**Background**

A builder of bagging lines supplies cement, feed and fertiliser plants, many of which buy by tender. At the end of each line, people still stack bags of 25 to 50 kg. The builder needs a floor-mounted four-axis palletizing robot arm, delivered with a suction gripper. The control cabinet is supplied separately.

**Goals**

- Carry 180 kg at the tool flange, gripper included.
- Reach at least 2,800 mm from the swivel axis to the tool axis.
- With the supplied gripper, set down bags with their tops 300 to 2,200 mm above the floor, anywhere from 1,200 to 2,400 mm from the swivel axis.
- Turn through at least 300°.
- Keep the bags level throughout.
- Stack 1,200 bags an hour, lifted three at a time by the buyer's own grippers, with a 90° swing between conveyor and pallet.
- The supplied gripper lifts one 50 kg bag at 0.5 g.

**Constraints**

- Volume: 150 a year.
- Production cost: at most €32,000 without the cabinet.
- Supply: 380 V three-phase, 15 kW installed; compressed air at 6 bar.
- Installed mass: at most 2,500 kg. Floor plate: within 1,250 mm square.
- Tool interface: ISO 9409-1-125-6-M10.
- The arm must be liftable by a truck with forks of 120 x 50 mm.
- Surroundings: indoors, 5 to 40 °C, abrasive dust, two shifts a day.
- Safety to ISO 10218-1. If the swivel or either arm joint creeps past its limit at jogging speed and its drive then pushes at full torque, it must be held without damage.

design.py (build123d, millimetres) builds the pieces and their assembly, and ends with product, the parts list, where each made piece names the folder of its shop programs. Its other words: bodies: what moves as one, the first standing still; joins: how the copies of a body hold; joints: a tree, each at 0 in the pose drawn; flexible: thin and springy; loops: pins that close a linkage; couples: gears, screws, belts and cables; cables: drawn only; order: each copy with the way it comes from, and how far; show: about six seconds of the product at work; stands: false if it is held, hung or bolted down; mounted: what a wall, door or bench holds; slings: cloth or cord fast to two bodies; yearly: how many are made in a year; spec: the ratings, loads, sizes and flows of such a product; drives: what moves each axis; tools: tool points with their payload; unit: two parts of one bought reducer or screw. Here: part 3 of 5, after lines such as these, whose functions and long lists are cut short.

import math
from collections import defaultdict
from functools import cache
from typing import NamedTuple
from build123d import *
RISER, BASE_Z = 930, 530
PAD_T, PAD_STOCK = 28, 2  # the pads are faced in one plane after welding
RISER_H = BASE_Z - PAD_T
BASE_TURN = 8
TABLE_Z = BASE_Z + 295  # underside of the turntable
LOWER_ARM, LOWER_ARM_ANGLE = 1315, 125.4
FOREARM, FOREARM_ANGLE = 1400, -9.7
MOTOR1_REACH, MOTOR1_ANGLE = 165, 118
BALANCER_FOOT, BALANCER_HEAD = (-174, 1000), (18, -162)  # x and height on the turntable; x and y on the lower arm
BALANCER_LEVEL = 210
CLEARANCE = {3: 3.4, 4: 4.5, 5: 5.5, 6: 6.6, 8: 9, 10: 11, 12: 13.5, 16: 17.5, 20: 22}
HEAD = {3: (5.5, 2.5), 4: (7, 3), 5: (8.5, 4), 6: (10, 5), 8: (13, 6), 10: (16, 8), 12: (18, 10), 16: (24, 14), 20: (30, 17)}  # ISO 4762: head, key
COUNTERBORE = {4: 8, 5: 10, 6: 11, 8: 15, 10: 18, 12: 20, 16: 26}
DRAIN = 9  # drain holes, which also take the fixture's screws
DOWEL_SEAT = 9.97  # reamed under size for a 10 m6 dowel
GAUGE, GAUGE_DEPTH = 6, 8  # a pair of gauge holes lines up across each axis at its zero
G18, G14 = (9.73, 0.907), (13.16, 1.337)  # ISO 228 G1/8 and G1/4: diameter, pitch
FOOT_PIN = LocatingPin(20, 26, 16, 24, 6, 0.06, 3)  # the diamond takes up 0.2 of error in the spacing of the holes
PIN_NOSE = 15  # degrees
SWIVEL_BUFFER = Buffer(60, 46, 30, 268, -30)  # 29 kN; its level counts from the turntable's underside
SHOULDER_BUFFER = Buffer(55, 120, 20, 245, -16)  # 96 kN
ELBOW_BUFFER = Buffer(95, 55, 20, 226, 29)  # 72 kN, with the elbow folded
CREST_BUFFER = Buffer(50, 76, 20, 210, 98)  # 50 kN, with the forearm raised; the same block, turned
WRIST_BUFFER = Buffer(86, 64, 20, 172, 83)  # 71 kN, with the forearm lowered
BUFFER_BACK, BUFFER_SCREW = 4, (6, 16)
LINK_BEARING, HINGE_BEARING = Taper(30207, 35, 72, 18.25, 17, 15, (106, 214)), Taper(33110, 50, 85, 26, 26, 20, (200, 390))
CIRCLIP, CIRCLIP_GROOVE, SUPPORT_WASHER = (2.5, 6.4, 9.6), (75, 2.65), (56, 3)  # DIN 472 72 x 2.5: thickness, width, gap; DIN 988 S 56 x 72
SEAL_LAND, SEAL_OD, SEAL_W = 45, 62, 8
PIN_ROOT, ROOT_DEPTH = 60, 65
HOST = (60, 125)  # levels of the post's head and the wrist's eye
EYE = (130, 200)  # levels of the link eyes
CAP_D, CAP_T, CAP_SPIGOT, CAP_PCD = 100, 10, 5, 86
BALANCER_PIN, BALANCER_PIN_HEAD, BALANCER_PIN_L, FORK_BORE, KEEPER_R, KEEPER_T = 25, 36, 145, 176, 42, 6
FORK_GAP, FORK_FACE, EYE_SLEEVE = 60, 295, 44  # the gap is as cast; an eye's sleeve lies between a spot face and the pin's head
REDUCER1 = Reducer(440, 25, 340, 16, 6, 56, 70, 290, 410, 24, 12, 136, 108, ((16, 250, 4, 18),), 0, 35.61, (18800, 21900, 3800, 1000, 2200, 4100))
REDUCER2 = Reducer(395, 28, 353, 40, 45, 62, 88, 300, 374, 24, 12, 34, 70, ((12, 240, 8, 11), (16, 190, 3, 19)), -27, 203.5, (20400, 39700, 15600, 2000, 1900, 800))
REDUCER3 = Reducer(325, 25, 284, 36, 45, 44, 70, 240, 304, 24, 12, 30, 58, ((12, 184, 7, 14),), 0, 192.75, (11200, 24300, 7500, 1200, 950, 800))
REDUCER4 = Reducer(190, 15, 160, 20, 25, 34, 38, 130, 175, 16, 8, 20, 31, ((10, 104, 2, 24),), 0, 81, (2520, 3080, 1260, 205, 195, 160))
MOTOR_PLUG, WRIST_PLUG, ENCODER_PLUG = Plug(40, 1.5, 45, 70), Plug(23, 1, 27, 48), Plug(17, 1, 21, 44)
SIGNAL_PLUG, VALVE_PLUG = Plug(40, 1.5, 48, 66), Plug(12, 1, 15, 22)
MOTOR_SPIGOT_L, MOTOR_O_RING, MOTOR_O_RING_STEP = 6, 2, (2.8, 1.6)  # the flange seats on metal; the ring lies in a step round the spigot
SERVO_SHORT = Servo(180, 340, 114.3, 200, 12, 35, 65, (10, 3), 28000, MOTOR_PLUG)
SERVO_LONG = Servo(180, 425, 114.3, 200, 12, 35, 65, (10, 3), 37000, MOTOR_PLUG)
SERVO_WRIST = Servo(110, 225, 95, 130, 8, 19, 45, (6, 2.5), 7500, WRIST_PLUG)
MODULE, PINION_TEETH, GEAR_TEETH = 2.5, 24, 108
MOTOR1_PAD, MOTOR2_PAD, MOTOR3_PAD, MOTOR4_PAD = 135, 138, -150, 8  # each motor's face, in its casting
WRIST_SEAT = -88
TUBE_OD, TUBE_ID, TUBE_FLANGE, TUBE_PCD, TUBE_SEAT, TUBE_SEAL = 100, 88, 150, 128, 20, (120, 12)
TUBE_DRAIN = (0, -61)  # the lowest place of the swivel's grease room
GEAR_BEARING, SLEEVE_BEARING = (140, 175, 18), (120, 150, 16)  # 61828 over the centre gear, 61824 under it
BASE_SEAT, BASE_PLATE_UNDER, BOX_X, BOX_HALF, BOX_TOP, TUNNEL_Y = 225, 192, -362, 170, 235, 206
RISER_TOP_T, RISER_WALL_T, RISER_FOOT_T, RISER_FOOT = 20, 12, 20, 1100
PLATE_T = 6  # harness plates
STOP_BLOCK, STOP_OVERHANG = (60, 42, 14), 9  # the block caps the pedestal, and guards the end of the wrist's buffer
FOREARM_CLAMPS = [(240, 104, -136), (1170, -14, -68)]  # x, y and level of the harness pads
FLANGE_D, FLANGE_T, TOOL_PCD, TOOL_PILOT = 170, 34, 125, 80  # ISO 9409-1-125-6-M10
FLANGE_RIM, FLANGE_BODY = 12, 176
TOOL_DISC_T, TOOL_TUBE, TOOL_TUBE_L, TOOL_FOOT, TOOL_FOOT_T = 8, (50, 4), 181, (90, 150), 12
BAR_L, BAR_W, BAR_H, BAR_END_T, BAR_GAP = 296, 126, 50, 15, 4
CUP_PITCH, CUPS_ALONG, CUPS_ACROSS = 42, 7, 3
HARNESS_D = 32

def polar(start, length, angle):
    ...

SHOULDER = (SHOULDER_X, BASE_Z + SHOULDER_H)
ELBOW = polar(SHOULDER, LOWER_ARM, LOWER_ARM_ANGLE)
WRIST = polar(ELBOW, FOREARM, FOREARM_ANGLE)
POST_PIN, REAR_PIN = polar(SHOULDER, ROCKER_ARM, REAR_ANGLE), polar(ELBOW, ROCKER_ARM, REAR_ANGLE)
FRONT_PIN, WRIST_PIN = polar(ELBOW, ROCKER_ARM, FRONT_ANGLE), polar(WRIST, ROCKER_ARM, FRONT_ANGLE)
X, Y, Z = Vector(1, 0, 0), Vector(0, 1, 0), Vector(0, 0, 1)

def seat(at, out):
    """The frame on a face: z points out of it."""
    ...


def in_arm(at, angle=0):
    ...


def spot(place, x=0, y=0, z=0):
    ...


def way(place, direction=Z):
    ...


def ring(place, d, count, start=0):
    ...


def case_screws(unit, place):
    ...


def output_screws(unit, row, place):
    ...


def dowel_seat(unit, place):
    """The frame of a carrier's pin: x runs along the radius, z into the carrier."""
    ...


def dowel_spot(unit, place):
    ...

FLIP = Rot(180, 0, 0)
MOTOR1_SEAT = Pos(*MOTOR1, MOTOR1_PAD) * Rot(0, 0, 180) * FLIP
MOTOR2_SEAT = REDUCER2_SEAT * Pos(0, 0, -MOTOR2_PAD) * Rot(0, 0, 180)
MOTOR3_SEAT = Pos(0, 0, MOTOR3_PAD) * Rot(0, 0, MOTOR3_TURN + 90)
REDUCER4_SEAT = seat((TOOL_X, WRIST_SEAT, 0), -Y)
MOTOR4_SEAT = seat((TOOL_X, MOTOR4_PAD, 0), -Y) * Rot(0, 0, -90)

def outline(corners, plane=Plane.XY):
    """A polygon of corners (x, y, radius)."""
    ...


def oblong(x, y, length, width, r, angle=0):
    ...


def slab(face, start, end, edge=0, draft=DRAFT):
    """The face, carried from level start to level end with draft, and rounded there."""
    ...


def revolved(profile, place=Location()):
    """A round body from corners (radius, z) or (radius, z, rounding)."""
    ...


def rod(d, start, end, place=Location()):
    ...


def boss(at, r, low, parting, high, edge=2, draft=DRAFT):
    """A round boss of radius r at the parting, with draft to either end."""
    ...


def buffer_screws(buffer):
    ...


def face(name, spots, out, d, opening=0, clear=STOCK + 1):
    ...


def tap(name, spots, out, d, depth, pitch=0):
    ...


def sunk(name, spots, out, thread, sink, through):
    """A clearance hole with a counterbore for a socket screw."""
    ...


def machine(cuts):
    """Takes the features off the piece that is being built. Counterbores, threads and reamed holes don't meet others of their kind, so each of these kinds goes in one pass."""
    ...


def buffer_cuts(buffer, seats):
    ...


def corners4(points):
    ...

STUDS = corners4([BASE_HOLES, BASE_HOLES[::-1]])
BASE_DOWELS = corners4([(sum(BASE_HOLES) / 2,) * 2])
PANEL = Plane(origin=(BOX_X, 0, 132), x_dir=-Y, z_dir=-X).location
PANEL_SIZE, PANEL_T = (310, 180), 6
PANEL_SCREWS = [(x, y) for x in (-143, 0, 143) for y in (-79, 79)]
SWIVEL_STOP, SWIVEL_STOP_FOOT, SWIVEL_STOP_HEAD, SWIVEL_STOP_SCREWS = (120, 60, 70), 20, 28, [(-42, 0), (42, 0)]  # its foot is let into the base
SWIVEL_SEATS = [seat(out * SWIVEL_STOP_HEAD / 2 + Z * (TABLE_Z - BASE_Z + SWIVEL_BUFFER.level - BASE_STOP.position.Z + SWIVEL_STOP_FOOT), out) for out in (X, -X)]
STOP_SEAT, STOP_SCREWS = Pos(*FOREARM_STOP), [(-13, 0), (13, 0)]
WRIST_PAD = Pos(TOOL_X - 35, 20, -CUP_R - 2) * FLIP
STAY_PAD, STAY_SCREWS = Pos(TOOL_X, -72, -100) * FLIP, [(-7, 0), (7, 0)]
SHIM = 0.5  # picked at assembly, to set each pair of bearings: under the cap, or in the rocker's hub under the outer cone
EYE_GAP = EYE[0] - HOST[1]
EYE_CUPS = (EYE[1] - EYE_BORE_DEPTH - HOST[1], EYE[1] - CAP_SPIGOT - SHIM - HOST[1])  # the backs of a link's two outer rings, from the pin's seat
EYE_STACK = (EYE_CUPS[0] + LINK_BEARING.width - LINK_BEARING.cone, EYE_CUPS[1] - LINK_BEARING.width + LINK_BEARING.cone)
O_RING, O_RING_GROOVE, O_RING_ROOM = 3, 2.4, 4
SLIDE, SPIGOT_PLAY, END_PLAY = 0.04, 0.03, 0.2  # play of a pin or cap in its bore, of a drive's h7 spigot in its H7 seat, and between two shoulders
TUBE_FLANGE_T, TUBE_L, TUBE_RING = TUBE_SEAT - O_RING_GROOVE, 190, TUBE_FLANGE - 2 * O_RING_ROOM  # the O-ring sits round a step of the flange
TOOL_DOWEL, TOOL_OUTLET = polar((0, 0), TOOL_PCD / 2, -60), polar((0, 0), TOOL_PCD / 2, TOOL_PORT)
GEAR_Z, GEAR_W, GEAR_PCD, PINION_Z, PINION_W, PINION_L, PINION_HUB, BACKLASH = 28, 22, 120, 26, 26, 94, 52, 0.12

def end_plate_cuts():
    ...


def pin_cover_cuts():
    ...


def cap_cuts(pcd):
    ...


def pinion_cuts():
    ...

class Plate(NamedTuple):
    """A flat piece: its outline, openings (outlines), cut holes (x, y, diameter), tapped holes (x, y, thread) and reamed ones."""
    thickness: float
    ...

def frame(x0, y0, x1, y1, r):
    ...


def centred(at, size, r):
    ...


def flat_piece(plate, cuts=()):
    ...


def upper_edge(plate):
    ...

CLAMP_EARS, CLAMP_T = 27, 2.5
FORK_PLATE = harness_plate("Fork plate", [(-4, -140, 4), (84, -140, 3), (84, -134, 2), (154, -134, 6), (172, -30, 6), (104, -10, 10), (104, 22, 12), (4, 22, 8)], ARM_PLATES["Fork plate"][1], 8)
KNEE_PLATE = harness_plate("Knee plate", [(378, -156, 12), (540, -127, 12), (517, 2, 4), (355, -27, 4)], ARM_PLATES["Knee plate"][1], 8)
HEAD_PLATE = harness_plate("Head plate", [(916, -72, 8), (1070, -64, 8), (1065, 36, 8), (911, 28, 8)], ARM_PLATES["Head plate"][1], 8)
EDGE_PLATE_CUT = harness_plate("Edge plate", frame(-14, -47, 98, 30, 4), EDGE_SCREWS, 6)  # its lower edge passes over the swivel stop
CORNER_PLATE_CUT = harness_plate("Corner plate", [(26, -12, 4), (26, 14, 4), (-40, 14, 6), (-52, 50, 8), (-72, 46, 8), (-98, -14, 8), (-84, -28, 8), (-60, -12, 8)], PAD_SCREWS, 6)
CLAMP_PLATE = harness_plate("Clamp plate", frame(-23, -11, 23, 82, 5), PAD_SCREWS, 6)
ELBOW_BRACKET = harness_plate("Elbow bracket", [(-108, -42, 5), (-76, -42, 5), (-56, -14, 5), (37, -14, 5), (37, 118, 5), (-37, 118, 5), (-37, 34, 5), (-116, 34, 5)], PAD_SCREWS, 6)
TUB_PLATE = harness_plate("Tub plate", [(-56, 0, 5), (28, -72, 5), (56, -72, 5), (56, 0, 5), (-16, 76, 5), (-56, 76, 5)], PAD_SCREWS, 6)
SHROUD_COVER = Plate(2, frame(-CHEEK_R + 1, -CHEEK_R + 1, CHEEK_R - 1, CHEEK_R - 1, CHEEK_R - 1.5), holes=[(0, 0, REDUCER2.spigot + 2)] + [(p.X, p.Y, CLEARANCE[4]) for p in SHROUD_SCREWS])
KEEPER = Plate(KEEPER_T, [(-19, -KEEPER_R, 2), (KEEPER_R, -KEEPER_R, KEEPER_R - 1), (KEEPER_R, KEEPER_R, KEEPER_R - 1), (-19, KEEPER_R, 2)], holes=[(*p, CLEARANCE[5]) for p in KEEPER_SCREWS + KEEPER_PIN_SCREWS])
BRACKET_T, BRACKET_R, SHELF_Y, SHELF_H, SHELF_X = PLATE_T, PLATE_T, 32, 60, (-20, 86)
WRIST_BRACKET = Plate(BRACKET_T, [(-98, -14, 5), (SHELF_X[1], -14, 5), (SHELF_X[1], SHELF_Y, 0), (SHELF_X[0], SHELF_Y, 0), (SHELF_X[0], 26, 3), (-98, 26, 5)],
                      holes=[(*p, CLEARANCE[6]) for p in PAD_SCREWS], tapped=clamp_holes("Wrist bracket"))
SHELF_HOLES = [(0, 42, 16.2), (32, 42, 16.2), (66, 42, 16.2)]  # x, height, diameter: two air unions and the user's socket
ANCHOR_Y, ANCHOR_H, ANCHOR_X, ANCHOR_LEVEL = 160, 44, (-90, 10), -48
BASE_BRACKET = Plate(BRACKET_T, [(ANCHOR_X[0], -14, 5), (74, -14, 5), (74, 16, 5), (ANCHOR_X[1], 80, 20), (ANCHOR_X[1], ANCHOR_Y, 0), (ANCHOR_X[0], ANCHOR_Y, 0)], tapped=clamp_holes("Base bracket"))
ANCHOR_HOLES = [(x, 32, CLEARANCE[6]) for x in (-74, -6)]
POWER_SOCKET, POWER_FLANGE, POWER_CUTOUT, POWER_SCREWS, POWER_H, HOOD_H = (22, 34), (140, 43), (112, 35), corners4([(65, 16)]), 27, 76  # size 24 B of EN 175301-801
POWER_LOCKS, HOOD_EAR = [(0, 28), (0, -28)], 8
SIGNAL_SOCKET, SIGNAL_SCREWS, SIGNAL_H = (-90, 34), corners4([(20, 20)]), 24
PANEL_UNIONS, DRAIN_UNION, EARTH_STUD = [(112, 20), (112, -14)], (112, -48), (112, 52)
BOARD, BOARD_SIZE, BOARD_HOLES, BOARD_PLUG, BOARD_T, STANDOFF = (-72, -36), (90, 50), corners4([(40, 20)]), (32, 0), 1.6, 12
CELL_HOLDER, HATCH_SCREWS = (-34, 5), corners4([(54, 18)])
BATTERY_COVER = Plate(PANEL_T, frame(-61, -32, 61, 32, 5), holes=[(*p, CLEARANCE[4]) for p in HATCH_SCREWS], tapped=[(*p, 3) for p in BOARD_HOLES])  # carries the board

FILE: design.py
CONNECTOR_PANEL = Plate(PANEL_T, centred((0, 0), PANEL_SIZE, 8), [centred(BOARD, (94, 54), 2), centred(POWER_SOCKET, POWER_CUTOUT, 2)],
                        holes=[(*p, CLEARANCE[6]) for p in PANEL_SCREWS] + [(*SIGNAL_SOCKET, SIGNAL_PLUG.thread - 3)] + [(*p, 16.2) for p in (*PANEL_UNIONS, DRAIN_UNION)],
                        tapped=[(x + dx, y + dy, 4) for (x, y), pattern in ((POWER_SOCKET, POWER_SCREWS), (SIGNAL_SOCKET, SIGNAL_SCREWS), (BOARD, HATCH_SCREWS)) for dx, dy in pattern]
                        + [(*EARTH_STUD, 6)] + [(-x, ANCHOR_LEVEL + z, 6) for x, z, _ in ANCHOR_HOLES])

RISER_WALL_H = RISER_H - RISER_TOP_T - RISER_FOOT_T
# drains inside the foot and vents under the welded pads, which also take the fixture's screws
RISER_DRAINS, RISER_VENTS = corners4([(430, 430)]), corners4([(260, 260)])
RISER_TOP = Plate(RISER_TOP_T, frame(-RISER / 2, -RISER / 2, RISER / 2, RISER / 2, 2), holes=[(0, 0, 500)] + [(*p, DRAIN) for p in RISER_VENTS])
RISER_WALL = Plate(RISER_WALL_T, frame(0, 0, RISER - RISER_WALL_T, RISER_WALL_H, 0))
RISER_FOOT_PLATE = Plate(RISER_FOOT_T, frame(-RISER_FOOT / 2, -RISER_FOOT / 2, RISER_FOOT / 2, RISER_FOOT / 2, 30), [frame(-420, -420, 420, 420, 40)],
                         [(*p, 26) for p in corners4([(510, 300), (300, 510)])] + [(*p, DRAIN) for p in RISER_DRAINS])  # M24 floor anchors
FOOT_PAD = Plate(PAD_T, [(214, 214, 12), (438, 214, 12), (438, 312, 30), (312, 438, 30), (214, 438, 12)], tapped=[(*p, 20) for p in STUDS[:2]], reamed=[(*BASE_DOWELS[0], FOOT_PIN.seat)])

# the stay hangs from the wrist, and carries the ejector and the flange's zero gauge; its y runs down
STAY_FLANGE = STAY_PAD.position.Y - WRIST_SEAT + REDUCER4.output + FLANGE_T
EJECTOR_SEAT, EJECTOR_SCREWS = (-102, 80), [(0, -20), (0, 20)]
EJECTOR_STAY = Plate(PLATE_T, [(-13, -8, 3), (13, -8, 3), (13, 90, 3), (-13, 90, 3), (-13, 76, 3), (-90, 76, 3), (-90, 107, 3), (-114, 107, 3), (-114, 50, 3), (-13, 50, 6)],
                     holes=[(*p, CLEARANCE[5]) for p in STAY_SCREWS],
                     tapped=[(EJECTOR_SEAT[0] + x, EJECTOR_SEAT[1] + y, 4) for x, y in EJECTOR_SCREWS], reamed=[(0, STAY_FLANGE - FLANGE_RIM / 2, GAUGE)])
TOOL_DISC = Plate(TOOL_DISC_T, frame(-84, -84, 84, 84, 83.5), holes=[(p.X, p.Y, CLEARANCE[10]) for p in ring(Location(), TOOL_PCD, 6, 30)] + [(0, 0, 30)], tapped=[(*TOOL_OUTLET, 8)], reamed=[(*TOOL_DOWEL, DOWEL_SEAT)])
GUSSET = Plate(5, [(0, 0, 0), (36, 0, 0), (36, -5, 0), (5, -40, 0), (0, -40, 0)])
FOOT_SCREWS, BAR_SCREWS = corners4([(32, 60)]), corners4([(66, 100), (66, 30)])
FOOT_END = [(TOOL_FOOT[0] / 2, TOOL_FOOT[1] / 2, 6), (10, TOOL_FOOT[1] / 2, 2), (10, TOOL_PCD / 2 - 10, 9)]  # the notch lets the key reach the flange's screws
FOOT_END += [(-x, y, r) for x, y, r in FOOT_END[::-1]]
TOOL_FOOT_PLATE = Plate(TOOL_FOOT_T, FOOT_END + [(-x, -y, r) for x, y, r in FOOT_END], holes=[(*p, CLEARANCE[8]) for p in FOOT_SCREWS])
ADAPTER = Plate(15, frame(-78, -114, 78, 114, 8), holes=[(*p, CLEARANCE[8]) for p in BAR_SCREWS], tapped=[(*p, 8) for p in FOOT_SCREWS])
# the bar's section, in y and z from the middle of its top
BAR_ROOM, BAR_END_SCREWS = frame(-50, -40, 50, -24, 4), [(y, z) for y in (-56, 56) for z in (-8, -42)]
BAR_SIDE = [(BAR_W / 2, -BAR_H, 2), *[(BAR_W / 2 - deep, z + dz, 0) for z in (-34, -18) for deep, dz in ((0, -2), (2, -2), (2, 2), (0, 2))], (BAR_W / 2, 0, 2)]
BAR_SECTION = BAR_SIDE + [(-y, z, r) for y, z, r in BAR_SIDE[::-1]]
GASKET = Plate(1, frame(-BAR_W / 2, -BAR_H, BAR_W / 2, 0, 2), [BAR_ROOM], [(*p, CLEARANCE[5]) for p in BAR_END_SCREWS])
CUPS = [((i - (CUPS_ALONG - 1) / 2) * CUP_PITCH, (j - (CUPS_ACROSS - 1) / 2) * CUP_PITCH) for i in range(CUPS_ALONG) for j in range(CUPS_ACROSS)]
BAR_Y, BAR_PORTS = (BAR_W + BAR_GAP) / 2, [(134, 0), (-108, 0)]


def make_fork_plate():
    return flat_piece(FORK_PLATE)


def make_knee_plate():
    return flat_piece(KNEE_PLATE)


def make_head_plate():
    return flat_piece(HEAD_PLATE)


def make_edge_plate():
    return flat_piece(EDGE_PLATE_CUT)


def make_corner_plate():
    return flat_piece(CORNER_PLATE_CUT)


def make_clamp_plate():
    return flat_piece(CLAMP_PLATE)


def make_elbow_bracket():
    return flat_piece(ELBOW_BRACKET)


def make_keeper():
    return flat_piece(KEEPER)


def make_connector_panel():
    return flat_piece(CONNECTOR_PANEL, upper_edge(CONNECTOR_PANEL))


def make_battery_cover():
    return flat_piece(BATTERY_COVER)


def make_tub_plate():
    return flat_piece(TUB_PLATE)


def make_shroud_cover():
    return flat_piece(SHROUD_COVER)


def make_ejector_stay():
    return flat_piece(EJECTOR_STAY)


def make_riser_top():
    return flat_piece(RISER_TOP, upper_edge(RISER_TOP))


def make_riser_wall():
    return flat_piece(RISER_WALL)


def make_riser_foot():
    return flat_piece(RISER_FOOT_PLATE, upper_edge(RISER_FOOT_PLATE))


def make_foot_pad():
    return flat_piece(FOOT_PAD)


def make_tool_disc():
    return flat_piece(TOOL_DISC)


def make_gusset():
    return flat_piece(GUSSET)


def make_tool_foot():
    return flat_piece(TOOL_FOOT_PLATE)


def make_bar_adapter():
    return flat_piece(ADAPTER)


def make_bar_gasket():
    return flat_piece(GASKET)


def folded_piece(plate, edge, span, height, holes):
    """A plate with a leg folded up along its edge y."""
    inner, outer = edge + BRACKET_R, edge + BRACKET_R + BRACKET_T
    fold = [(edge - 1, 0, 0), (outer, 0, BRACKET_R + BRACKET_T), (outer, height, 0), (inner, height, 0), (inner, BRACKET_T, BRACKET_R), (edge - 1, BRACKET_T, 0)]
    with BuildPart() as bracket:
        add(flat_piece(plate))
        extrude(outline(fold, Plane.YZ.offset(span[0])), span[1] - span[0], X)
        add([rod(d, -1, BRACKET_T + 1, seat((x, inner, z), Y)) for x, z, d in holes], mode=Mode.SUBTRACT)
    return bracket.part


def make_wrist_bracket():
    return folded_piece(WRIST_BRACKET, SHELF_Y, SHELF_X, SHELF_H, SHELF_HOLES)


def make_base_bracket():
    return folded_piece(BASE_BRACKET, ANCHOR_Y, ANCHOR_X, ANCHOR_H, ANCHOR_HOLES)


def make_tool_tube():
    with BuildPart() as tube:
        with BuildSketch():
            Circle(TOOL_TUBE[0] / 2)
            Circle(TOOL_TUBE[0] / 2 - TOOL_TUBE[1], mode=Mode.SUBTRACT)
        extrude(amount=TOOL_TUBE_L)
    return tube.part


def vacuum_bar_cuts():
    return [tap("cups", [(*p, -BAR_H) for p in CUPS], -Z, G18[0], 12, G18[1]), tap("vacuum ports", [(*p, 0) for p in BAR_PORTS], Z, G14[0], 27, G14[1]),
            tap("adapter screws", [(x, y - BAR_Y, 0) for x, y in BAR_SCREWS if y > 0], Z, 8, 17),
            *[tap("end screws", [(out.X * BAR_L / 2, *p) for p in BAR_END_SCREWS], out, 5, 14) for out in (X, -X)]]


def make_vacuum_bar():
    with BuildPart() as bar:
        with BuildSketch(Plane.YZ):
            add(outline(BAR_SECTION))
            add(outline(BAR_ROOM), mode=Mode.SUBTRACT)
        extrude(amount=BAR_L / 2, both=True)
        machine(vacuum_bar_cuts())
    return bar.part


def bar_end_cuts():
    return sunk("screws", [(*p, BAR_END_T) for p in BAR_END_SCREWS], Z, 5, 6, BAR_END_T)


def make_bar_end():
    with BuildPart() as end:
        add(slab(outline(GASKET.corners), 0, BAR_END_T, draft=0))
        machine(bar_end_cuts())
    return end.part


STOP_BLOCK_OUTLINE = centred((0, STOP_OVERHANG), STOP_BLOCK, 8)
SWIVEL_STOP_PLAY = 0.4  # it seats on the floor of its pocket, whose walls back its screws under a blow
SWIVEL_STOP_OUTLINE = centred((0, 0), [side - SWIVEL_STOP_PLAY for side in SWIVEL_STOP], 10)


def stop_piece(corners, height, cuts):
    with BuildPart() as block:
        add(slab(outline(corners), 0, height, draft=0))
        machine(cuts)
    return block.part


def stop_block_cuts():
    return sunk("screws", [(*p, STOP_BLOCK[2]) for p in STOP_SCREWS], Z, 8, 9, STOP_BLOCK[2])


def swivel_stop_cuts():
    length, width, height = SWIVEL_STOP
    step = length / 2 - SWIVEL_STOP_HEAD / 2 + 10
    return [face("foot", [(side * (SWIVEL_STOP_HEAD + step) / 2, 0, SWIVEL_STOP_FOOT) for side in (1, -1)], Z, (step, width + 20, 0), clear=height - SWIVEL_STOP_FOOT + 1),
            *sunk("screws", [(*p, SWIVEL_STOP_FOOT) for p in SWIVEL_STOP_SCREWS], Z, 12, 12, SWIVEL_STOP_FOOT),
            *buffer_cuts(SWIVEL_BUFFER, SWIVEL_SEATS)]


def make_stop_block():
    return stop_piece(STOP_BLOCK_OUTLINE, STOP_BLOCK[2], stop_block_cuts())


def make_swivel_stop():
    return stop_piece(SWIVEL_STOP_OUTLINE, SWIVEL_STOP[2], swivel_stop_cuts())


def make_battery_board():
    """Holds the cell that keeps the encoders' turn counts."""
    pegs = [(CELL_HOLDER[0] + x, CELL_HOLDER[1] + y, 2.64) for x, y in ((2.75, 6), (49.23, -6))]  # of an AA cell's holder
    return flat_piece(Plate(BOARD_T, frame(-BOARD_SIZE[0] / 2, -BOARD_SIZE[1] / 2, BOARD_SIZE[0] / 2, BOARD_SIZE[1] / 2, 0), holes=[(*p, 3.2) for p in BOARD_HOLES] + pegs))


# ================================================================ bought: reducers
def bearing_width(unit):
    return round(0.035 * unit.flange)


def case_bore(unit):
    return unit.carrier + 2 * round(0.04 * unit.flange)


def main_bearings(unit):
    """Where each of the two main bearings begins."""
    return -min(unit.back, unit.rear), unit.front - SEAL_W - bearing_width(unit)


def disc_room(unit):
    rear, front = main_bearings(unit)
    return rear + bearing_width(unit), front


def spur_gears(unit):
    return -unit.rear - (16 if unit.screw > 8 else 13), -unit.rear - 2


def crank_places(unit):
    return [Pos(*polar((0, 0), unit.crank_r, unit.groups + a)) for a in (60, 180, 300)]


def post_places(unit):
    return [Pos(*polar((0, 0), max(unit.crank_r, 0.32 * unit.carrier), unit.groups + a)) for a in (0, 120, 240)]


def middle_bore(unit):
    return unit.sun + 1


def output_threads(unit):
    return [(p, row[0], 1.75 * row[0]) for row in unit.rows for p in output_screws(unit, row, Pos(0, 0, unit.output))]


def make_reducer_case(unit):
    low, high = disc_room(unit)
    r, flange, seat_r, pins = (unit.spigot - SPIGOT_PLAY) / 2, unit.flange / 2, case_bore(unit) / 2, unit.carrier / 2 + 4
    groove = [(r, -11), (r - O_RING_GROOVE, -11), (r - O_RING_GROOVE, -7), (r, -7)]
    with BuildPart() as case:
        add(revolved([(seat_r, -unit.back), (r - 1, -unit.back), (r, 1 - unit.back), *groove, (r, 0), (flange, 0), (flange, unit.flange_t, 1), (r, unit.flange_t), (r, unit.front, 1), (seat_r, unit.front),
                      (seat_r, high), (pins, high), (pins, low), (seat_r, low)]))
        add([rod(CLEARANCE[unit.screw], 0, unit.flange_t, Pos(p)) for p in case_screws(unit, Location())], mode=Mode.SUBTRACT)
    return case.part


def make_reducer_o_ring(unit):
    """Drawn free; its seat squeezes it by a fifth."""
    floor = (unit.spigot - SPIGOT_PLAY) / 2 - O_RING_GROOVE
    with BuildPart() as o_ring:
        add(revolved(frame(floor, -9 - O_RING / 2, floor + O_RING, -9 + O_RING / 2, 0.45 * O_RING)))
    return o_ring.part


def make_reducer_seal(unit):
    """Drawn free; the carrier spreads its lip."""
    return make_shaft_seal(unit.carrier - 0.14 * (case_bore(unit) - unit.carrier), case_bore(unit), SEAL_W - 1)


def make_reducer_carrier(unit):
    low, high = disc_room(unit)
    width = bearing_width(unit)
    with BuildPart() as carrier:
        add([rod(unit.carrier - SPIGOT_PLAY, -unit.rear, low), rod(unit.carrier - SPIGOT_PLAY, high, unit.output), *[rod(0.17 * unit.carrier, low, high, p) for p in post_places(unit)]])
        chamfer(carrier.edges().group_by(Axis.Z)[-1], 0.8)
        add([revolved(frame(unit.carrier / 2 - 2, z + width / 4, unit.carrier, z + 3 * width / 4, 0)) for z in main_bearings(unit)], mode=Mode.SUBTRACT)
        add([rod(middle_bore(unit), -100, unit.output if unit is REDUCER1 else high + 8), *[rod(0.11 * unit.carrier, -100, high + 8, p) for p in crank_places(unit)]], mode=Mode.SUBTRACT)
        add([rod(d, -depth, 0, Pos(p)) for p, d, depth in output_threads(unit)] + [rod(10, -13, 0, Pos(dowel_spot(unit, Pos(0, 0, unit.output))))], mode=Mode.SUBTRACT)
        if unit is REDUCER1:
            add(rod(SLEEVE_BEARING[1], high, high + SLEEVE_BEARING[2]), mode=Mode.SUBTRACT)
        if unit is REDUCER4:
            add(rod(10, high, unit.output), mode=Mode.SUBTRACT)  # the grease drain, reached through the tool flange
    return carrier.part


def make_reducer_bearing(unit):
    r, width = (unit.carrier - SPIGOT_PLAY) / 2 + 0.05, bearing_width(unit)
    with BuildPart() as bearing:
        add(revolved([(r, 0), (case_bore(unit) / 2, 0), (case_bore(unit) / 2, width), (r, width), (r, 0.75 * width - 0.05), (r - 1.9, 0.75 * width - 0.05), (r - 1.9, width / 4 + 0.05), (r, width / 4 + 0.05)]))
    return bearing.part


def make_reducer_disc(unit):
    low, high = disc_room(unit)
    with BuildPart() as disc:
        add(rod(unit.carrier + 7, 0, (high - low) / 2 - 1))
        add([rod(middle_bore(unit) + 6, -1, 99), *[rod(0.17 * unit.carrier + 6, -1, 99, p) for p in post_places(unit)], *[rod(0.15 * unit.carrier, -1, 99, p) for p in crank_places(unit)]], mode=Mode.SUBTRACT)
    return disc.part


def make_reducer_crank(unit):
    low, high = disc_room(unit)
    with BuildPart() as crank:
        add([rod(0.11 * unit.carrier, spur_gears(unit)[0] - 1, high + 8), rod(0.15 * unit.carrier, low + 0.5, high - 0.5), rod(2 * unit.crank_r - unit.sun - 0.6, *spur_gears(unit))])
    return crank.part


def keyed_bore(servo, start, end):
    return [rod(servo.shaft, start, end), Solid.make_box(servo.shaft / 2 + servo.key[1] + 0.3, servo.key[0], end - start, Plane((0, -servo.key[0] / 2, start)))]


def shaft_screw(servo):
    return 8 if servo.shaft > 20 else 5


def make_input_gear(unit, servo, behind):
    """On the motor's shaft, in the motor's frame; the motor's face lies so far behind the reducer's."""
    low, high = (z + behind for z in spur_gears(unit))
    with BuildPart() as gear:
        add([rod(1.5 * servo.shaft, 12, min(low - 2, servo.shaft_l + 10)), rod(unit.sun, servo.shaft_l, high + 1)])
        add([*keyed_bore(servo, 0, servo.shaft_l), rod(CLEARANCE[shaft_screw(servo)], 0, 200)], mode=Mode.SUBTRACT)
    return gear.part


def make_input_sleeve():
    """The hollow input gear of the swivel reducer."""
    top, r, journal, shoulder = -GEAR_Z - 4, REDUCER1.sun / 2, SLEEVE_BEARING[0] / 2, disc_room(REDUCER1)[1] - END_PLAY / 2
    end = shoulder + SLEEVE_BEARING[2]
    with BuildPart() as gear:
        add(revolved([(TUBE_OD / 2 + 2, top), (r, top), (r, shoulder), (journal, shoulder), (journal, end), (TUBE_OD / 2 + 2, end)]))
        add([rod(6, 0, 14, Pos(p)) for p in ring(Pos(0, 0, top), GEAR_PCD, 8)], mode=Mode.SUBTRACT)
    return gear.part


def make_sleeve_bearing():
    d, outside, width = SLEEVE_BEARING
    return annulus(outside, d + 0.06, 0, width)


def make_gear_bearing(outer):
    """One ring of the 61828; the balls are drawn as a bead on the inner one."""
    d, outside, width = GEAR_BEARING
    r, play = (d + outside) / 4, 0.04 * outer
    land, face_r = (r + 2, outside / 2) if outer else (r - 3, d / 2)
    balls = [(land, 4 - play), (r + 5 + play, 4 - play), (r + 5 + play, width - 4 + play), (land, width - 4 + play)]
    return plain([revolved([(face_r, 0, 1), (land, 0), *balls, (land, width), (face_r, width, 1)])])


# ================================================================ bought: servo motors
def flange_t(servo):
    return round(0.1 * servo.square)


def motor_room(servo):
    """The bore of the case, and where its two end shields begin."""
    return 0.76 * servo.square, -flange_t(servo) - 12, -0.68 * servo.length


def motor_sockets(servo):
    """The power and the encoder plug, each with the mouth of its socket; they point toward the flange."""
    return [(plug, Pos(servo.square / 2 + plug.d / 2 + 4, side * (plug.d / 2 + 5), 76 - servo.length)) for plug, side in ((servo.plug, 1), (ENCODER_PLUG, -1))]


def make_motor_case(servo):
    size, (room, front, rear), cap = servo.square, motor_room(servo), 28 - servo.length
    chamfered = lambda half, c: [(x, y, 2) for x, y in [(half, c - half), (half, half - c), (half - c, half), (c - half, half), (-half, half - c), (-half, c - half), (c - half, -half), (half - c, -half)]]
    with BuildPart() as case:
        add([slab(outline(chamfered(size / 2, 0.08 * size)), 0, -flange_t(servo), 1, 0), boss((0, 0), (servo.spigot - SPIGOT_PLAY) / 2, 0, 0, MOTOR_SPIGOT_L, 0.6, 0)])
        add(slab(outline(chamfered(size / 2 - 2, 0.1 * size)), -flange_t(servo), cap + 20, 1, 0))
        add(slab(outline(chamfered(size / 2 - 1, 0.22 * size)), cap + 20, cap, 3, 0))
        add(boss((0, 0), 0.29 * size, -servo.length, cap + 1, cap + 1, 6, 4))
        add([rod(0.2 * size, -flange_t(servo), -servo.length, Pos(p)) for p in ring(Location(), servo.pcd + 0.03 * size, 4, 45)], mode=Mode.SUBTRACT)  # room for the screws' key
        add([Rot(0, 0, a) * slab(oblong(size / 2 - 2, side * 0.22 * size, 4, 5, 1), -flange_t(servo) - 8, cap + 26, draft=0) for a in (90, 180, 270) for side in (1, -1)], mode=Mode.SUBTRACT)
        add([rod(CLEARANCE[servo.screw], 1, -40, Pos(p)) for p in ring(Location(), servo.pcd, 4, 45)], mode=Mode.SUBTRACT)
        for z in (cap + 7, rear - 8):  # the seams of the rear cover and the brake's housing
            add(slab(oblong(0, 0, size + 4, size + 4, 2), z, z + 1, draft=0) - slab(outline(chamfered(size / 2 - 3, 0.22 * size)), z, z + 1, draft=0), mode=Mode.SUBTRACT)
        for p in [*ring(Pos(0, 0, cap), 0.68 * size, 4, 45), *[Vector(x, y, cap) for x, y in corners4([(0.43 * size, 0.2 * size)])]]:  # the screws of the encoder's cap and the cover
            add(rod(0.045 * size, 1, -4, Pos(p)) - Pos(p) * hexagon(0.022 * size, -1.5, -5))
        for plug, place in motor_sockets(servo):
            add([place * slab(oblong(-5, 0, plug.d + 10, plug.d, 5), -40, -12, 2, 0), rod(plug.thread, -12, 0, place)])
        add([rod(room, front, rear), rod(room, rear - 16, cap + 8), rod(0.48 * size, cap + 9, 4 - servo.length), rod(servo.shaft + 0.1, front, MOTOR_SPIGOT_L), rod(2.2 * servo.shaft, front, front + 16),
             rod(2.2 * servo.shaft, rear, rear - 16)], mode=Mode.SUBTRACT)
    return case.part


def make_motor_stator(servo):
    room, front, rear = motor_room(servo)
    r, gap = room / 2, 0.25 * servo.square
    with BuildPart() as stator:
        add(revolved([(gap, front - 22), (gap + 3, front - 22), (gap + 3, front - 4, 4), (r - 5, front - 4, 4), (r - 5, front - 22), (r, front - 22), (r, rear + 22), (r - 5, rear + 22), (r - 5, rear + 4, 4),
                      (gap + 3, rear + 4, 4), (gap + 3, rear + 22), (gap, rear + 22)]))
    return stator.part


def make_motor_rotor(servo):
    _, front, rear = motor_room(servo)
    with BuildPart() as rotor:
        add([rod(servo.shaft, rear - 47, servo.shaft_l), rod(1.25 * servo.shaft, front - 0.05, rear + 0.05), rod(0.5 * servo.square - 1.5, front - 24, rear + 24), rod(10, rear - 47, 10 - servo.length)])
        add(seat((0, 0, 0.62 * servo.shaft_l), X) * slab(oblong(0, 0, servo.key[0], 0.56 * servo.shaft_l, servo.key[0] / 2 - 0.1), 0, servo.shaft / 2 + servo.key[1], draft=0))
        add(rod(shaft_screw(servo), servo.shaft_l - 20, servo.shaft_l), mode=Mode.SUBTRACT)
    return rotor.part


def annulus(outside, inside, start, end):
    with BuildPart() as piece:
        add(revolved(frame(inside / 2, start, outside / 2, end, 0.5)))
    return piece.part


def make_motor_bearing(servo):
    return annulus(2.2 * servo.shaft, servo.shaft + 0.06, 0, 16)


def make_motor_brake(servo):
    room, _, rear = motor_room(servo)
    return annulus(room - 8, servo.shaft + 0.4, rear - 34 - (servo.square > 120) * 14, rear - 16)


def make_motor_encoder(servo):
    return annulus(0.48 * servo.square, 10.1, 7 - servo.length, 24 - servo.length)


def make_plug(plug):
    r, thread, length = plug.d / 2, plug.thread / 2, plug.length
    grip = [(0.86 * r, 0.22 * length), (0.86 * r, 0.74 * length), (0.92 * r, 0.74 * length), (0.92 * r, 0.9 * length, 0.5), (0.66 * r, length)]
    return plain([revolved([(thread, -10), (r, -10, 1), (r, 0.22 * length, 0.5), *grip, (0, length), (0, 0), (thread, 0)])])


def make_motor_o_ring(servo):
    """Drawn free; the flange squeezes it by a fifth."""
    return make_o_ring(servo.spigot, MOTOR_O_RING)


# ================================================================ bought: balancer
BALANCER_D, BALANCER_ROD, BALANCER_BORE, BALANCER_MOUTH, BALANCER_EYE = 95, 50, 80, 378, (40, 32)
EYE_BEARING = (62, 25)  # sealed spherical roller bearing 30 x 62 x 25, on a sleeve
BALANCER_TOP = tuple(spot(Pos(*SHOULDER) * Rot(0, 0, LOWER_ARM_ANGLE), *BALANCER_HEAD))[:2]
BALANCER_ANGLE = math.degrees(math.atan2(BALANCER_TOP[1] - BALANCER_FOOT[1], BALANCER_TOP[0] - BALANCER_FOOT[0]))
BELLOWS = (42, 250)  # from the lower pin; at full reach 21 is left for the folds, which close to 16


def balancer_eye():
    """The eye with its bearing and sleeve, drawn as one."""
    across, (r, width), (outside, wide) = seat((0, 0, 0), X), BALANCER_EYE, EYE_BEARING
    half = [(0, EYE_SLEEVE / 2), (17, EYE_SLEEVE / 2), (17, wide / 2), (outside / 2, wide / 2), (outside / 2, width / 2), (r, width / 2, 2)]
    return revolved(half + [(a, -z, *more) for a, z, *more in half[::-1]], across), rod(BALANCER_PIN + 0.02, -30, 30, across)


def make_balancer_cylinder():
    eye, pin = balancer_eye()
    with BuildPart() as cylinder:
        add([eye, rod(BALANCER_ROD, 32, 56), revolved([(0, 52), (BALANCER_D / 2, 52, 8), (BALANCER_D / 2, BALANCER_MOUTH, 3), (0, BALANCER_MOUTH)])])
        add([pin, rod(BALANCER_ROD + 0.1, 100, 400), rod(BALANCER_BORE + 0.1, 62, 261)], mode=Mode.SUBTRACT)  # the arm uses 171 of the stroke
    return cylinder.part


def make_balancer_rod():
    """With the band clamp on the neck of the bellows."""
    eye, pin = balancer_eye()
    clamp = Pos(0, 0, BELLOWS[0] + 4) * FLIP * make_band_clamp(BALANCER_ROD, 8)
    with BuildPart() as piston:
        add([eye, rod(BALANCER_ROD, 32, 383), rod(BALANCER_BORE, 364, 383), clamp])
        add(pin, mode=Mode.SUBTRACT)
    return piston.part


def make_bellows():
    start, end = BELLOWS
    folds = [(42 if k % 2 else 52, start + 24 + k * 9) for k in range(19)]
    outside = [(BALANCER_ROD / 2 + 1, start), (BALANCER_ROD / 2 + 1, start + 10), *folds, (BALANCER_D / 2 + 1, end - 13), (BALANCER_D / 2 + 1, end)]
    with BuildPart() as bellows:
        add(revolved([*outside, *[(r - 1, z + (k in (1, 2)) * 0.6) for k, (r, z) in enumerate(outside)][::-1]]))
    return bellows.part


def make_band_clamp(d=BALANCER_D, width=12):
    """Its rim lies on the cylinder or the rod."""
    r, half = d / 2 + 1, width / 2
    with BuildPart() as band:
        add(revolved([(r, -half), (r + 0.8, -half), (r + 0.8, half + 0.8), (d / 2, half + 0.8), (d / 2, half), (r, half)]))
        add(slab(oblong(0, -r - 5, 2 * width, 9, 2), -half, half, draft=0))
    return band.part


# ================================================================ bought: small parts
def make_screw(thread, length):
    """ISO 4762."""
    head, key = HEAD[thread]
    with BuildPart() as screw:
        add(revolved([(0, -length), (thread / 2 - 0.5, -length), (thread / 2, 0.5 - length), (thread / 2, 0), (head / 2, 0), (head / 2, 0.9 * thread), (head / 2 - 0.1 * thread, thread), (0, thread)]))
        with BuildSketch(Plane.XY.offset(thread)):
            RegularPolygon(key / 2, 6, major_radius=False)
        extrude(amount=-0.55 * thread, mode=Mode.SUBTRACT)
    return screw.part


def hexagon(flats, start, end):
    return slab(outline([(*polar((0, 0), flats / math.sqrt(3), 60 * k), 0) for k in range(6)]), start, end, draft=0)


def plain(solids, hollows=()):
    with BuildPart() as piece:
        add(solids)
        if hollows:
            add(hollows, mode=Mode.SUBTRACT)
    return piece.part


STUD_L, BONDING_STUD_L, DOWEL_L, SET_SCREW_L = 110, 55, 24, 30


def make_stud(thread, length):
    return plain([rod(thread, -length, 0)])


def make_nut(thread, flats, height):
    """ISO 4032."""
    return plain([hexagon(flats, 0, height)], [rod(thread, -1, height + 1)])


def make_stud_washer():
    return plain([rod(37, 0, 3)], [rod(21, -1, 4)])


def make_dowel(d, length):
    r = d / 2 * 1.001  # m6
    return plain([revolved([(0, 0), (r - 0.6, 0), (r, 1.5), (r, length - 1.5), (r - 0.6, length), (0, length)])])


def make_locating_pin(size, diamond=False):
    """Its shoulder is on z = 0. The diamond's head is relieved along x."""
    d, height, length, nose = size.head, size.height, size.length, size.nose
    r, foot, land = (d - size.play) / 2, size.shank / 2 * 1.001, size.land / 2
    pin = revolved([(0, -length), (foot - 0.6, -length), (foot, 1.5 - length), (foot, 0), (r, 0), (r, height - nose), (r - nose * math.tan(math.radians(PIN_NOSE)), height), (0, height)])
    tip = math.sqrt(r ** 2 - land ** 2)
    relief = outline([(land, d, 0), (land, tip, 0), (r - 1, 0, 0), (land, -tip, 0), (land, -d, 0), (d, -d, 0), (d, d, 0)])
    return plain([pin], [slab(Rot(0, 0, turn) * relief, 0, height + 1, draft=0) for turn in (0, 180) if diamond])


def make_set_screw():
    """ISO 4026."""
    return plain([revolved([(0, -SET_SCREW_L), (3.4, -SET_SCREW_L), (4, 0.6 - SET_SCREW_L), (4, 0), (0, 0)])], [hexagon(4, -5, 1)])


def make_buffer(buffer):
    """The screws' heads bear on its steel back, which is drawn as one with the block."""
    screws, size = [Pos(*p) for p in buffer_screws(buffer)], BUFFER_SCREW[0]
    return plain([slab(oblong(0, 0, *buffer.size, 3), 0, buffer.height, 1, 0)],
                 [rod(CLEARANCE[size], -1, BUFFER_BACK, p) for p in screws] + [rod(COUNTERBORE[size], BUFFER_BACK, buffer.height + 1, p) for p in screws])


def raceway(bearing, z):
    """The radius inside a cup, at z from its back."""
    return bearing.outside / 2 - 3 - (bearing.cup - z) * math.tan(math.radians(14))


def make_bearing_cup(bearing):
    """The outer ring, with its back on z = 0."""
    return plain([revolved([(raceway(bearing, 0), 0), (bearing.outside / 2, 0, 1.5), (bearing.outside / 2, bearing.cup), (raceway(bearing, bearing.cup), bearing.cup)])])


def make_bearing_cone(bearing):
    """The inner ring with cage and rollers, drawn as one cone."""
    r, front = bearing.bore / 2, bearing.width - bearing.cone
    rollers = [(raceway(bearing, z) - 0.04, z) for z in (2.6, bearing.cup - 0.4)]
    return plain([revolved([(r, front), (r + 4.9, front), (r + 4.9, 3), (r + 8.5, 3.5), *rollers, (r + 9, bearing.cup + 1), (r + 9, bearing.width), (r, bearing.width, 1.5)])])


def make_circlip():
    """DIN 472, sprung into its groove."""
    thickness, width, gap = CIRCLIP
    r = CIRCLIP_GROOVE[0] / 2
    with BuildPart() as circlip:
        with BuildSketch():
            Circle(r)
            Circle(r - width, mode=Mode.SUBTRACT)
            Rectangle(gap, 2 * r, align=(Align.CENTER, Align.MAX), mode=Mode.SUBTRACT)
            with Locations(*[polar((0, 0), r - 3.5, side * 13 - 90) for side in (-1, 1)]):
                Circle(1.5, mode=Mode.SUBTRACT)  # for the pliers
        extrude(amount=thickness)
    return circlip.part


def make_shaft_seal(d, outside, width):
    """DIN 3760 A, with its air side on z = 0. Rim and lip are drawn as fitted."""
    r, h = d / 2, (outside - d) / 2
    case = [(0.93, 0), (1, 0.1), (1, 0.9), (0.93, 1), (0.76, 1), (0.72, 0.95), (0.72, 0.28)]
    lip = [(0.3, 0.28), (0.25, 0.42), (0.3, 0.56), (0.36, 0.88), (0.23, 0.95), (0, 0.72), (0.205, 0.28), (0.22, 0)]
    return plain([revolved([(r + a * h, b * width) for a, b in case] + [(r + a * width, b * width) for a, b in lip])])


def make_grease_plug():
    """DIN 906: its taper thread seals; drawn parallel."""
    return plain([rod(10, -8, 0)], [hexagon(5, -4, 1)])


def make_shim(inside, outside, thickness=SHIM):
    return plain([rod(outside - 0.1, 0, thickness)], [rod(inside + 0.1, -1, thickness + 1)])


def make_o_ring(inside, cord):
    return plain([revolved(frame(inside / 2, 0, inside / 2 + cord, cord, 0.45 * cord))])


def make_tube_o_ring():
    """Drawn free; the swivel's carrier squeezes it by a fifth."""
    return make_o_ring(TUBE_RING, O_RING)


def make_harness_clamp():
    """Its liner is drawn squeezed, as one with the band."""
    r, t = HARNESS_D / 2 + 0.1, CLAMP_T
    foot, top = CLAMP_EARS + 7, 2 * r
    band = [(-foot, 0, 0), (-r, 0, 2.5), (-r, top, r - 0.2), (r, top, r - 0.2), (r, 0, 2.5), (foot, 0, 0), (foot, t, 0), (r + t, t, 1), (r + t, top + t, r + t - 0.2), (-r - t, top + t, r + t - 0.2), (-r - t, t, 1), (-foot, t, 0)]
    return plain([Solid.extrude(outline(band, Plane.YZ.offset(-7)), X * 14)], [rod(CLEARANCE[5], -1, 3, Pos(0, side * CLAMP_EARS)) for side in (1, -1)])


def make_signal_socket():
    d = SIGNAL_PLUG.thread
    return plain([slab(oblong(0, 0, 52, 52, 5), 0, 4, draft=0), rod(d, 4, SIGNAL_H), rod(d - 4, -22, 0)], [rod(CLEARANCE[4], -1, 5, Pos(*p)) for p in SIGNAL_SCREWS])


def power_insert(start, end):
    return slab(oblong(0, 0, POWER_CUTOUT[0] - 2, POWER_CUTOUT[1] - 2, 3), start, end, draft=0)


def power_ears(start, end):
    return slab(oblong(0, 0, 14, 2 * POWER_LOCKS[0][1] + 14, 6), start, end, draft=0)

def make_panel_socket():
    """The bulkhead housing of the power connector, with two tapped ears that lock the hood."""
    length, width = POWER_FLANGE
    return plain([slab(oblong(0, 0, length, width, 4), 0, 4, draft=0), slab(oblong(0, 0, length - 20, width, 5), 4, POWER_H, draft=0), power_insert(-22, 0), power_ears(POWER_H - 18, POWER_H)],
                 [power_insert(POWER_H - 14, POWER_H), *[rod(6, 5, POWER_H, Pos(*p)) for p in POWER_LOCKS], *[rod(CLEARANCE[4], -1, 5, Pos(*p)) for p in POWER_SCREWS]])


def make_supply_plug():
    """Its hood, with the cable gland."""
    top = POWER_H + HOOD_H
    return plain([slab(oblong(0, 0, POWER_FLANGE[0] - 20, POWER_FLANGE[1], 8), POWER_H, top - 20, 5, 1), power_insert(POWER_H - 14, POWER_H), power_ears(POWER_H, POWER_H + HOOD_EAR),
                  hexagon(36, top - 20, top - 10), rod(35, top - 10, top)], [rod(CLEARANCE[6], POWER_H, top, Pos(*p)) for p in POWER_LOCKS])


def make_union():
    """A bulkhead push-in union, on a wall below z = 0."""
    return plain([hexagon(19, 0, 6), rod(15, 6, 20), rod(16, -20, 0)], [rod(8.2, -21, 21)])


def make_union_nut():
    return plain([hexagon(19, -5, 0)], [rod(16, -6, 1)])


def make_user_socket():
    return plain([hexagon(20, 0, 5), rod(17, 5, 22), rod(16, -14, 0), rod(13, -24, -14)])


def make_standoff(thread):
    return plain([hexagon(HEAD[thread][0], 0, STANDOFF), rod(thread, -thread - 2, 0)], [rod(thread, STANDOFF - 8, STANDOFF)])


def make_blanking_plug():
    return plain([rod(8.2, -16, 0), rod(11, 0, 12)])


def make_earth_lug():
    return plain([rod(12, 0, 2), slab(oblong(0, -12, 6, 16, 1), 0, 2, draft=0), slab(oblong(0, -17, 6, 10, 1), 0, 6, draft=0)], [rod(6.4, -1, 3)])


FITTING_H, DISTRIBUTOR_H, DISTRIBUTOR_PORTS, DISTRIBUTOR_INLET = 21, 44, corners4([(7, 7)]), seat((0, -24, 18), -Y)


def make_fitting(thread):
    return plain([rod(13.8, 0, 18.5), hexagon(16, 0, 5.5), rod(thread[0], -7, 0), rod(12, 18.5, FITTING_H)], [rod(6, -8, 4), rod(8.2, 3, FITTING_H + 1)])


def make_distributor():
    """It hangs on an M8 stud, about which its body can be turned."""
    mouths = [Pos(*p) for p in DISTRIBUTOR_PORTS]
    return plain([rod(8, -7, 0), hexagon(17, 0, 8), slab(oblong(0, 0, 28, 28, 7), 8, DISTRIBUTOR_H - 4, 1, 0), rod(14, -12, 0, DISTRIBUTOR_INLET), *[rod(12, 30, DISTRIBUTOR_H, p) for p in mouths]],
                 [rod(8.2, -20, 1, DISTRIBUTOR_INLET), rod(22, 12, 24), *[rod(8.2, 23, DISTRIBUTOR_H + 1, p) for p in mouths]])


def make_cup_stem():
    """With the seat of its flow valve, which shuts when the cup is uncovered; the ball is left out."""
    return plain([hexagon(14, -5, 0), rod(G18[0], 0, 7.5), rod(8, -12, 0)], [rod(5.5, -20, 4), rod(2.5, 0, 20)])


def make_suction_cup():
    outside = [(6.4, -5), (6.4, -12), (18.4, -18.4), (18.4, -19.8), (11.2, -26.2), (18.4, -32.6), (18.4, -34), (11.2, -40.5), (20, -49)]
    return plain([revolved([*outside, *[(r - 2.4, z) for r, z in outside[::-1]]])])


EJECTOR_H = 34
EJECTOR_INLET, EJECTOR_OUTLET, EJECTOR_SOCKET = seat((-8, 33, -24), Y), seat((8, 33, -10), Y), seat((-41, 0, -19), -X)


def make_ejector():
    ports = [EJECTOR_INLET, EJECTOR_OUTLET]
    return plain([slab(oblong(0, 0, 32, 54, 3), 0, -EJECTOR_H, 2, 0), slab(oblong(-21, 0, 18, 24, 3), -6, -32, 2, 0), rod(VALVE_PLUG.thread, -12, 0, EJECTOR_SOCKET), *[rod(12, -7, 0, p) for p in ports]],
                 [rod(CLEARANCE[4], 1, -40, Pos(*p)) for p in EJECTOR_SCREWS] + [rod(8.2, -14, 1, p) for p in ports])


# ================================================================ where each copy goes, and in which order
RISER_AT = Rot(0, 0, BASE_TURN)
BASE_AT, TABLE_AT, POST_AT = RISER_AT * Pos(0, 0, BASE_Z), Pos(0, 0, TABLE_Z), in_arm(POST_PIN)
ARM_AT, FOREARM_AT, ROCKER_AT, WRIST_AT = in_arm(SHOULDER, LOWER_ARM_ANGLE), in_arm(ELBOW, FOREARM_ANGLE), in_arm(ELBOW), in_arm(WRIST)
REAR_LINK_AT, UPPER_LINK_AT = in_arm(POST_PIN, LOWER_ARM_ANGLE), in_arm(FRONT_PIN, FOREARM_ANGLE)
PANEL_AT = BASE_AT * PANEL
COVER_AT = PANEL_AT * Pos(*BOARD, PANEL_T)
TOOL_AT = Pos(spot(WRIST_AT * REDUCER4_SEAT, z=REDUCER4.output + FLANGE_T)) * Rot(0, 0, BASE_TURN)
TUBE_END = -TOOL_DISC_T - TOOL_TUBE_L
BAR_TOP = TUBE_END - TOOL_FOOT_T - ADAPTER.thickness
BARS_AT, STAY_AT = [TOOL_AT * Pos(0, side * BAR_Y, BAR_TOP) for side in (-1, 1)], WRIST_AT * STAY_PAD
EJECTOR_AT, DISTRIBUTOR_AT = STAY_AT * Pos(*EJECTOR_SEAT), TOOL_AT * Pos(*TOOL_OUTLET, -TOOL_DISC_T) * FLIP
TUBE_AT = BASE_AT * Pos(0, 0, BASE_SEAT - TUBE_SEAT)
DRAIN_AT = TUBE_AT * Pos(*TUBE_DRAIN) * FLIP
ANCHOR_AT = PANEL_AT * Plane(origin=(0, ANCHOR_LEVEL, -ANCHOR_Y - BRACKET_R - BRACKET_T), x_dir=-X, z_dir=Y).location
SQUEEZED = 0.85  # what is left of a gasket's thickness
MOTORS = {1: (SERVO_SHORT, TABLE_AT * MOTOR1_SEAT), 2: (SERVO_LONG, TABLE_AT * MOTOR2_SEAT), 3: (SERVO_SHORT, FOREARM_AT * MOTOR3_SEAT), 4: (SERVO_WRIST, WRIST_AT * MOTOR4_SEAT)}
PLUG_NAMES = {MOTOR_PLUG: "Motor plug", WRIST_PLUG: "Wrist motor plug", ENCODER_PLUG: "Encoder plug"}
SERVO_NAMES = {SERVO_SHORT: "Short motor", SERVO_LONG: "Long motor", SERVO_WRIST: "Wrist motor"}
REDUCERS = {"Swivel": REDUCER1, "Shoulder": REDUCER2, "Elbow": REDUCER3, "Wrist": REDUCER4}
BUFFERS = {"Swivel buffer": SWIVEL_BUFFER, "Shoulder buffer": SHOULDER_BUFFER, "Elbow buffer": ELBOW_BUFFER, "Root buffer": CREST_BUFFER, "Wrist buffer": WRIST_BUFFER}
BEHIND = {"Shoulder": MOTOR2_PAD, "Elbow": -MOTOR3_PAD, "Wrist": MOTOR4_PAD - WRIST_SEAT}  # how far each motor's face lies behind its reducer's
BRACKET_AT = WRIST_AT * WRIST_PAD
SHELF_AT = [BRACKET_AT * seat((x, SHELF_Y + BRACKET_R + BRACKET_T, z), Y) for x, z, _ in SHELF_HOLES]
ELBOW_PAD, TIP_PAD = (FOREARM_AT * Pos(*p) * Rot(0, 180, 0) for p in FOREARM_CLAMPS)
BALANCER_WAY = Vector(math.cos(math.radians(BALANCER_ANGLE)), 0, math.sin(math.radians(BALANCER_ANGLE)))
ROD_AT, CYLINDER_AT = (Plane(origin=(x, -BALANCER_LEVEL, z), x_dir=Y, z_dir=BALANCER_WAY * side).location for (x, z), side in ((BALANCER_FOOT, 1), (BALANCER_TOP, -1)))

PLACES, BODIES, JOINS, GROUPS, CLAMPED = defaultdict(list), defaultdict(list), [], [], defaultdict(list)


def numbers(vector):
    return [round(v, 4) for v in vector]


def fit(name, body, places, travel=40, side=Z):
    """Gives a body copies of a piece; returns the step that brings them in, from a side of their own."""
    places = places if isinstance(places, list) else [places]
    copies = [f"{name}-{len(PLACES[name]) + k + 1}" for k in range(len(places))]
    PLACES[name] += places
    BODIES[body] += copies
    return {"put": copies, "from": numbers(way(places[0], side)), "travel": travel}


def screws(thread, length, body, places, name="Screw", reach=30):
    return fit(f"{name} M{thread}x{length}", body, places, length + reach)


def painted_screws(thread, length, body, places):
    return screws(thread, length, body, places, "Painted screw")


def together(*steps):
    return {**steps[0], "put": [copy for step in steps for copy in step["put"]]}


def joined(step, how, other):
    JOINS.extend([copy, other, how] for copy in step["put"])
    return step


def group(name, steps, side, travel):
    """What is built on the bench first."""
    GROUPS.append({"group": name, "steps": steps})
    return {"put": ["@" + name], "from": numbers(side), "travel": travel}


def sunk_in(place, cuts, name):
    return [place * seat(p - cut.out * cut.depth, cut.out) for cut in cuts if (cut.kind, cut.name) == ("counterbore", name) for p in cut.spots]


def over(place, cuts, name, lift=0):
    return [place * seat(p + cut.out * lift, cut.out) for cut in cuts if cut.name == name and cut.kind in ("tap", "ream") for p in cut.spots]


def on(place, points, z=0):
    return [place * Pos(p[0], p[1], z) for p in map(tuple, points)]


def dowels(body, place, cuts, name, casting):
    return joined(fit("Dowel", body, over(place, cuts, name, -DOWEL_L / 2 - 0.5), 30), "press", casting)


def carrier_pin(body, unit, output_at, casting):
    return joined(fit("Carrier diamond pin", body, dowel_seat(unit, output_at), 30), "press", casting)


def grease_plugs(body, place, cuts, name):
    return fit("Grease plug", body, over(place, cuts, name), 20)


def buffers(name, body, place, seats):
    heads = lambda at: on(place * at, buffer_screws(BUFFERS[name]), BUFFER_BACK)
    return [step for at in seats for step in (fit(name, body, place * at, 20), screws(*BUFFER_SCREW, body, heads(at)))]


def reducer(name, case_body, case_at, carrier_body, output_at):
    unit = REDUCERS[name]
    carrier_at, (low, high) = output_at * Pos(0, 0, -unit.output), disc_room(unit)
    return together(fit(f"{name} case", case_body, case_at, 90), fit(f"{name} O-ring", case_body, case_at), fit(f"{name} seal", case_body, case_at * Pos(0, 0, unit.front) * FLIP),
                    fit(f"{name} bearing", case_body, [case_at * Pos(0, 0, z) for z in main_bearings(unit)]), fit(f"{name} carrier", carrier_body, carrier_at),
                    fit(f"{name} disc", carrier_body, [carrier_at * Pos(0, 0, z + 0.5) for z in (low, (low + high) / 2)]), fit(f"{name} crank", carrier_body, [carrier_at * p for p in crank_places(unit)]))


def motor(axis, body, rotor_body, gear, screw_l):
    """The motor takes its gear and O-ring on the bench; then it is screwed to its pad and plugged in."""
    servo, place = MOTORS[axis]
    name, (_, front, rear) = SERVO_NAMES[servo], motor_room(servo)
    rotor_at = place * Rot(0, 0, 90 - MOTOR1_ANGLE - 180 / PINION_TEETH if axis == 1 else 0)
    unit = together(fit(f"{name} case", body, place), fit(f"{name} stator", body, place), fit(f"{name} bearing", body, [place * Pos(0, 0, z) for z in (front, rear - 16)]),
                    fit(f"{name} brake", body, place), fit(f"{name} encoder", body, place), fit(f"{name} rotor", rotor_body, rotor_at))
    if axis == 1:
        gear_at = rotor_at * Pos(0, 0, MOTOR1_PAD - PINION_Z) * FLIP
        gear_step, head = fit(gear, rotor_body, gear_at, 70, -Z), sunk_in(gear_at, pinion_cuts(), "shaft screw")
    else:
        gear_step, head = fit(f"{gear} input gear", rotor_body, rotor_at, 70), [rotor_at * Pos(0, 0, spur_gears(REDUCERS[gear])[1] + BEHIND[gear] + 1)]
    o_ring = fit("Wrist motor O-ring" if axis == 4 else "Motor O-ring", body, place, 80)
    return [group(f"motor {axis}", [unit, o_ring, gear_step, screws(shaft_screw(servo), screw_l, rotor_body, head)], way(place, -Z), 280 if axis == 4 else 130),
            screws(servo.screw, 35 if servo.screw == 12 else 20, body, on(place * FLIP, ring(Location(), servo.pcd, 4, 45), flange_t(servo))),
            *[fit(PLUG_NAMES[plug], body, place * mouth, 15) for plug, mouth in motor_sockets(servo)]]


def pivot_seal(body, place, housing, side=-Z):
    return joined(fit("Pivot seal", body, place, 20, side), "press", housing)


def ring_cap(body, place):
    cap = fit("Ring cap", body, place)
    return [cap, painted_screws(6, 16, body, sunk_in(place, cap_cuts(CAP_PCD), "screws")), pivot_seal(body, place * Pos(0, 0, CAP_T) * FLIP, cap["put"][0])]


def eye_floor(body, link, place):
    """What is pressed into an eye before its pin, at that place, comes."""
    return [pivot_seal(body, place * Pos(0, 0, EYE_GAP), link), joined(fit("Bearing cup", body, place * Pos(0, 0, EYE_CUPS[0]), 70), "press", link)]


def link_eye(body, link, link_at, host, place):
    """Loads the eye piece by piece over its pin, and closes it. The outer cup slides in by hand, and follows the shims either way."""
    cap = Plane(origin=spot(place, z=EYE[1] - HOST[1]), x_dir=way(link_at, X), z_dir=way(place)).location
    outer = place * Pos(0, 0, EYE_CUPS[1])
    return [fit("Bearing cone", host, place * Pos(0, 0, EYE_CUPS[0]), 70), fit("Eye spacer", host, place * Pos(0, 0, EYE_STACK[0] + LINK_BEARING.cone), 60), fit("Bearing cone", host, outer * FLIP, 70, -Z),
            *end_plate(host, place * Pos(0, 0, EYE_STACK[1])), fit("Bearing cup", body, outer * FLIP, 70, -Z), fit("Cap shim", body, outer), *ring_cap(body, cap)]


def end_plate(body, place):
    return [fit("End plate", body, place), painted_screws(5, 20, body, sunk_in(place, end_plate_cuts(), "screws"))]


def covered_pin(body, place):
    cover = place * Pos(0, 0, -ROOT_DEPTH) * FLIP
    return [fit("Link pin", body, place, 150, -Z), fit("Pin cover", body, cover), painted_screws(6, 20, body, sunk_in(cover, pin_cover_cuts(), "screws"))]
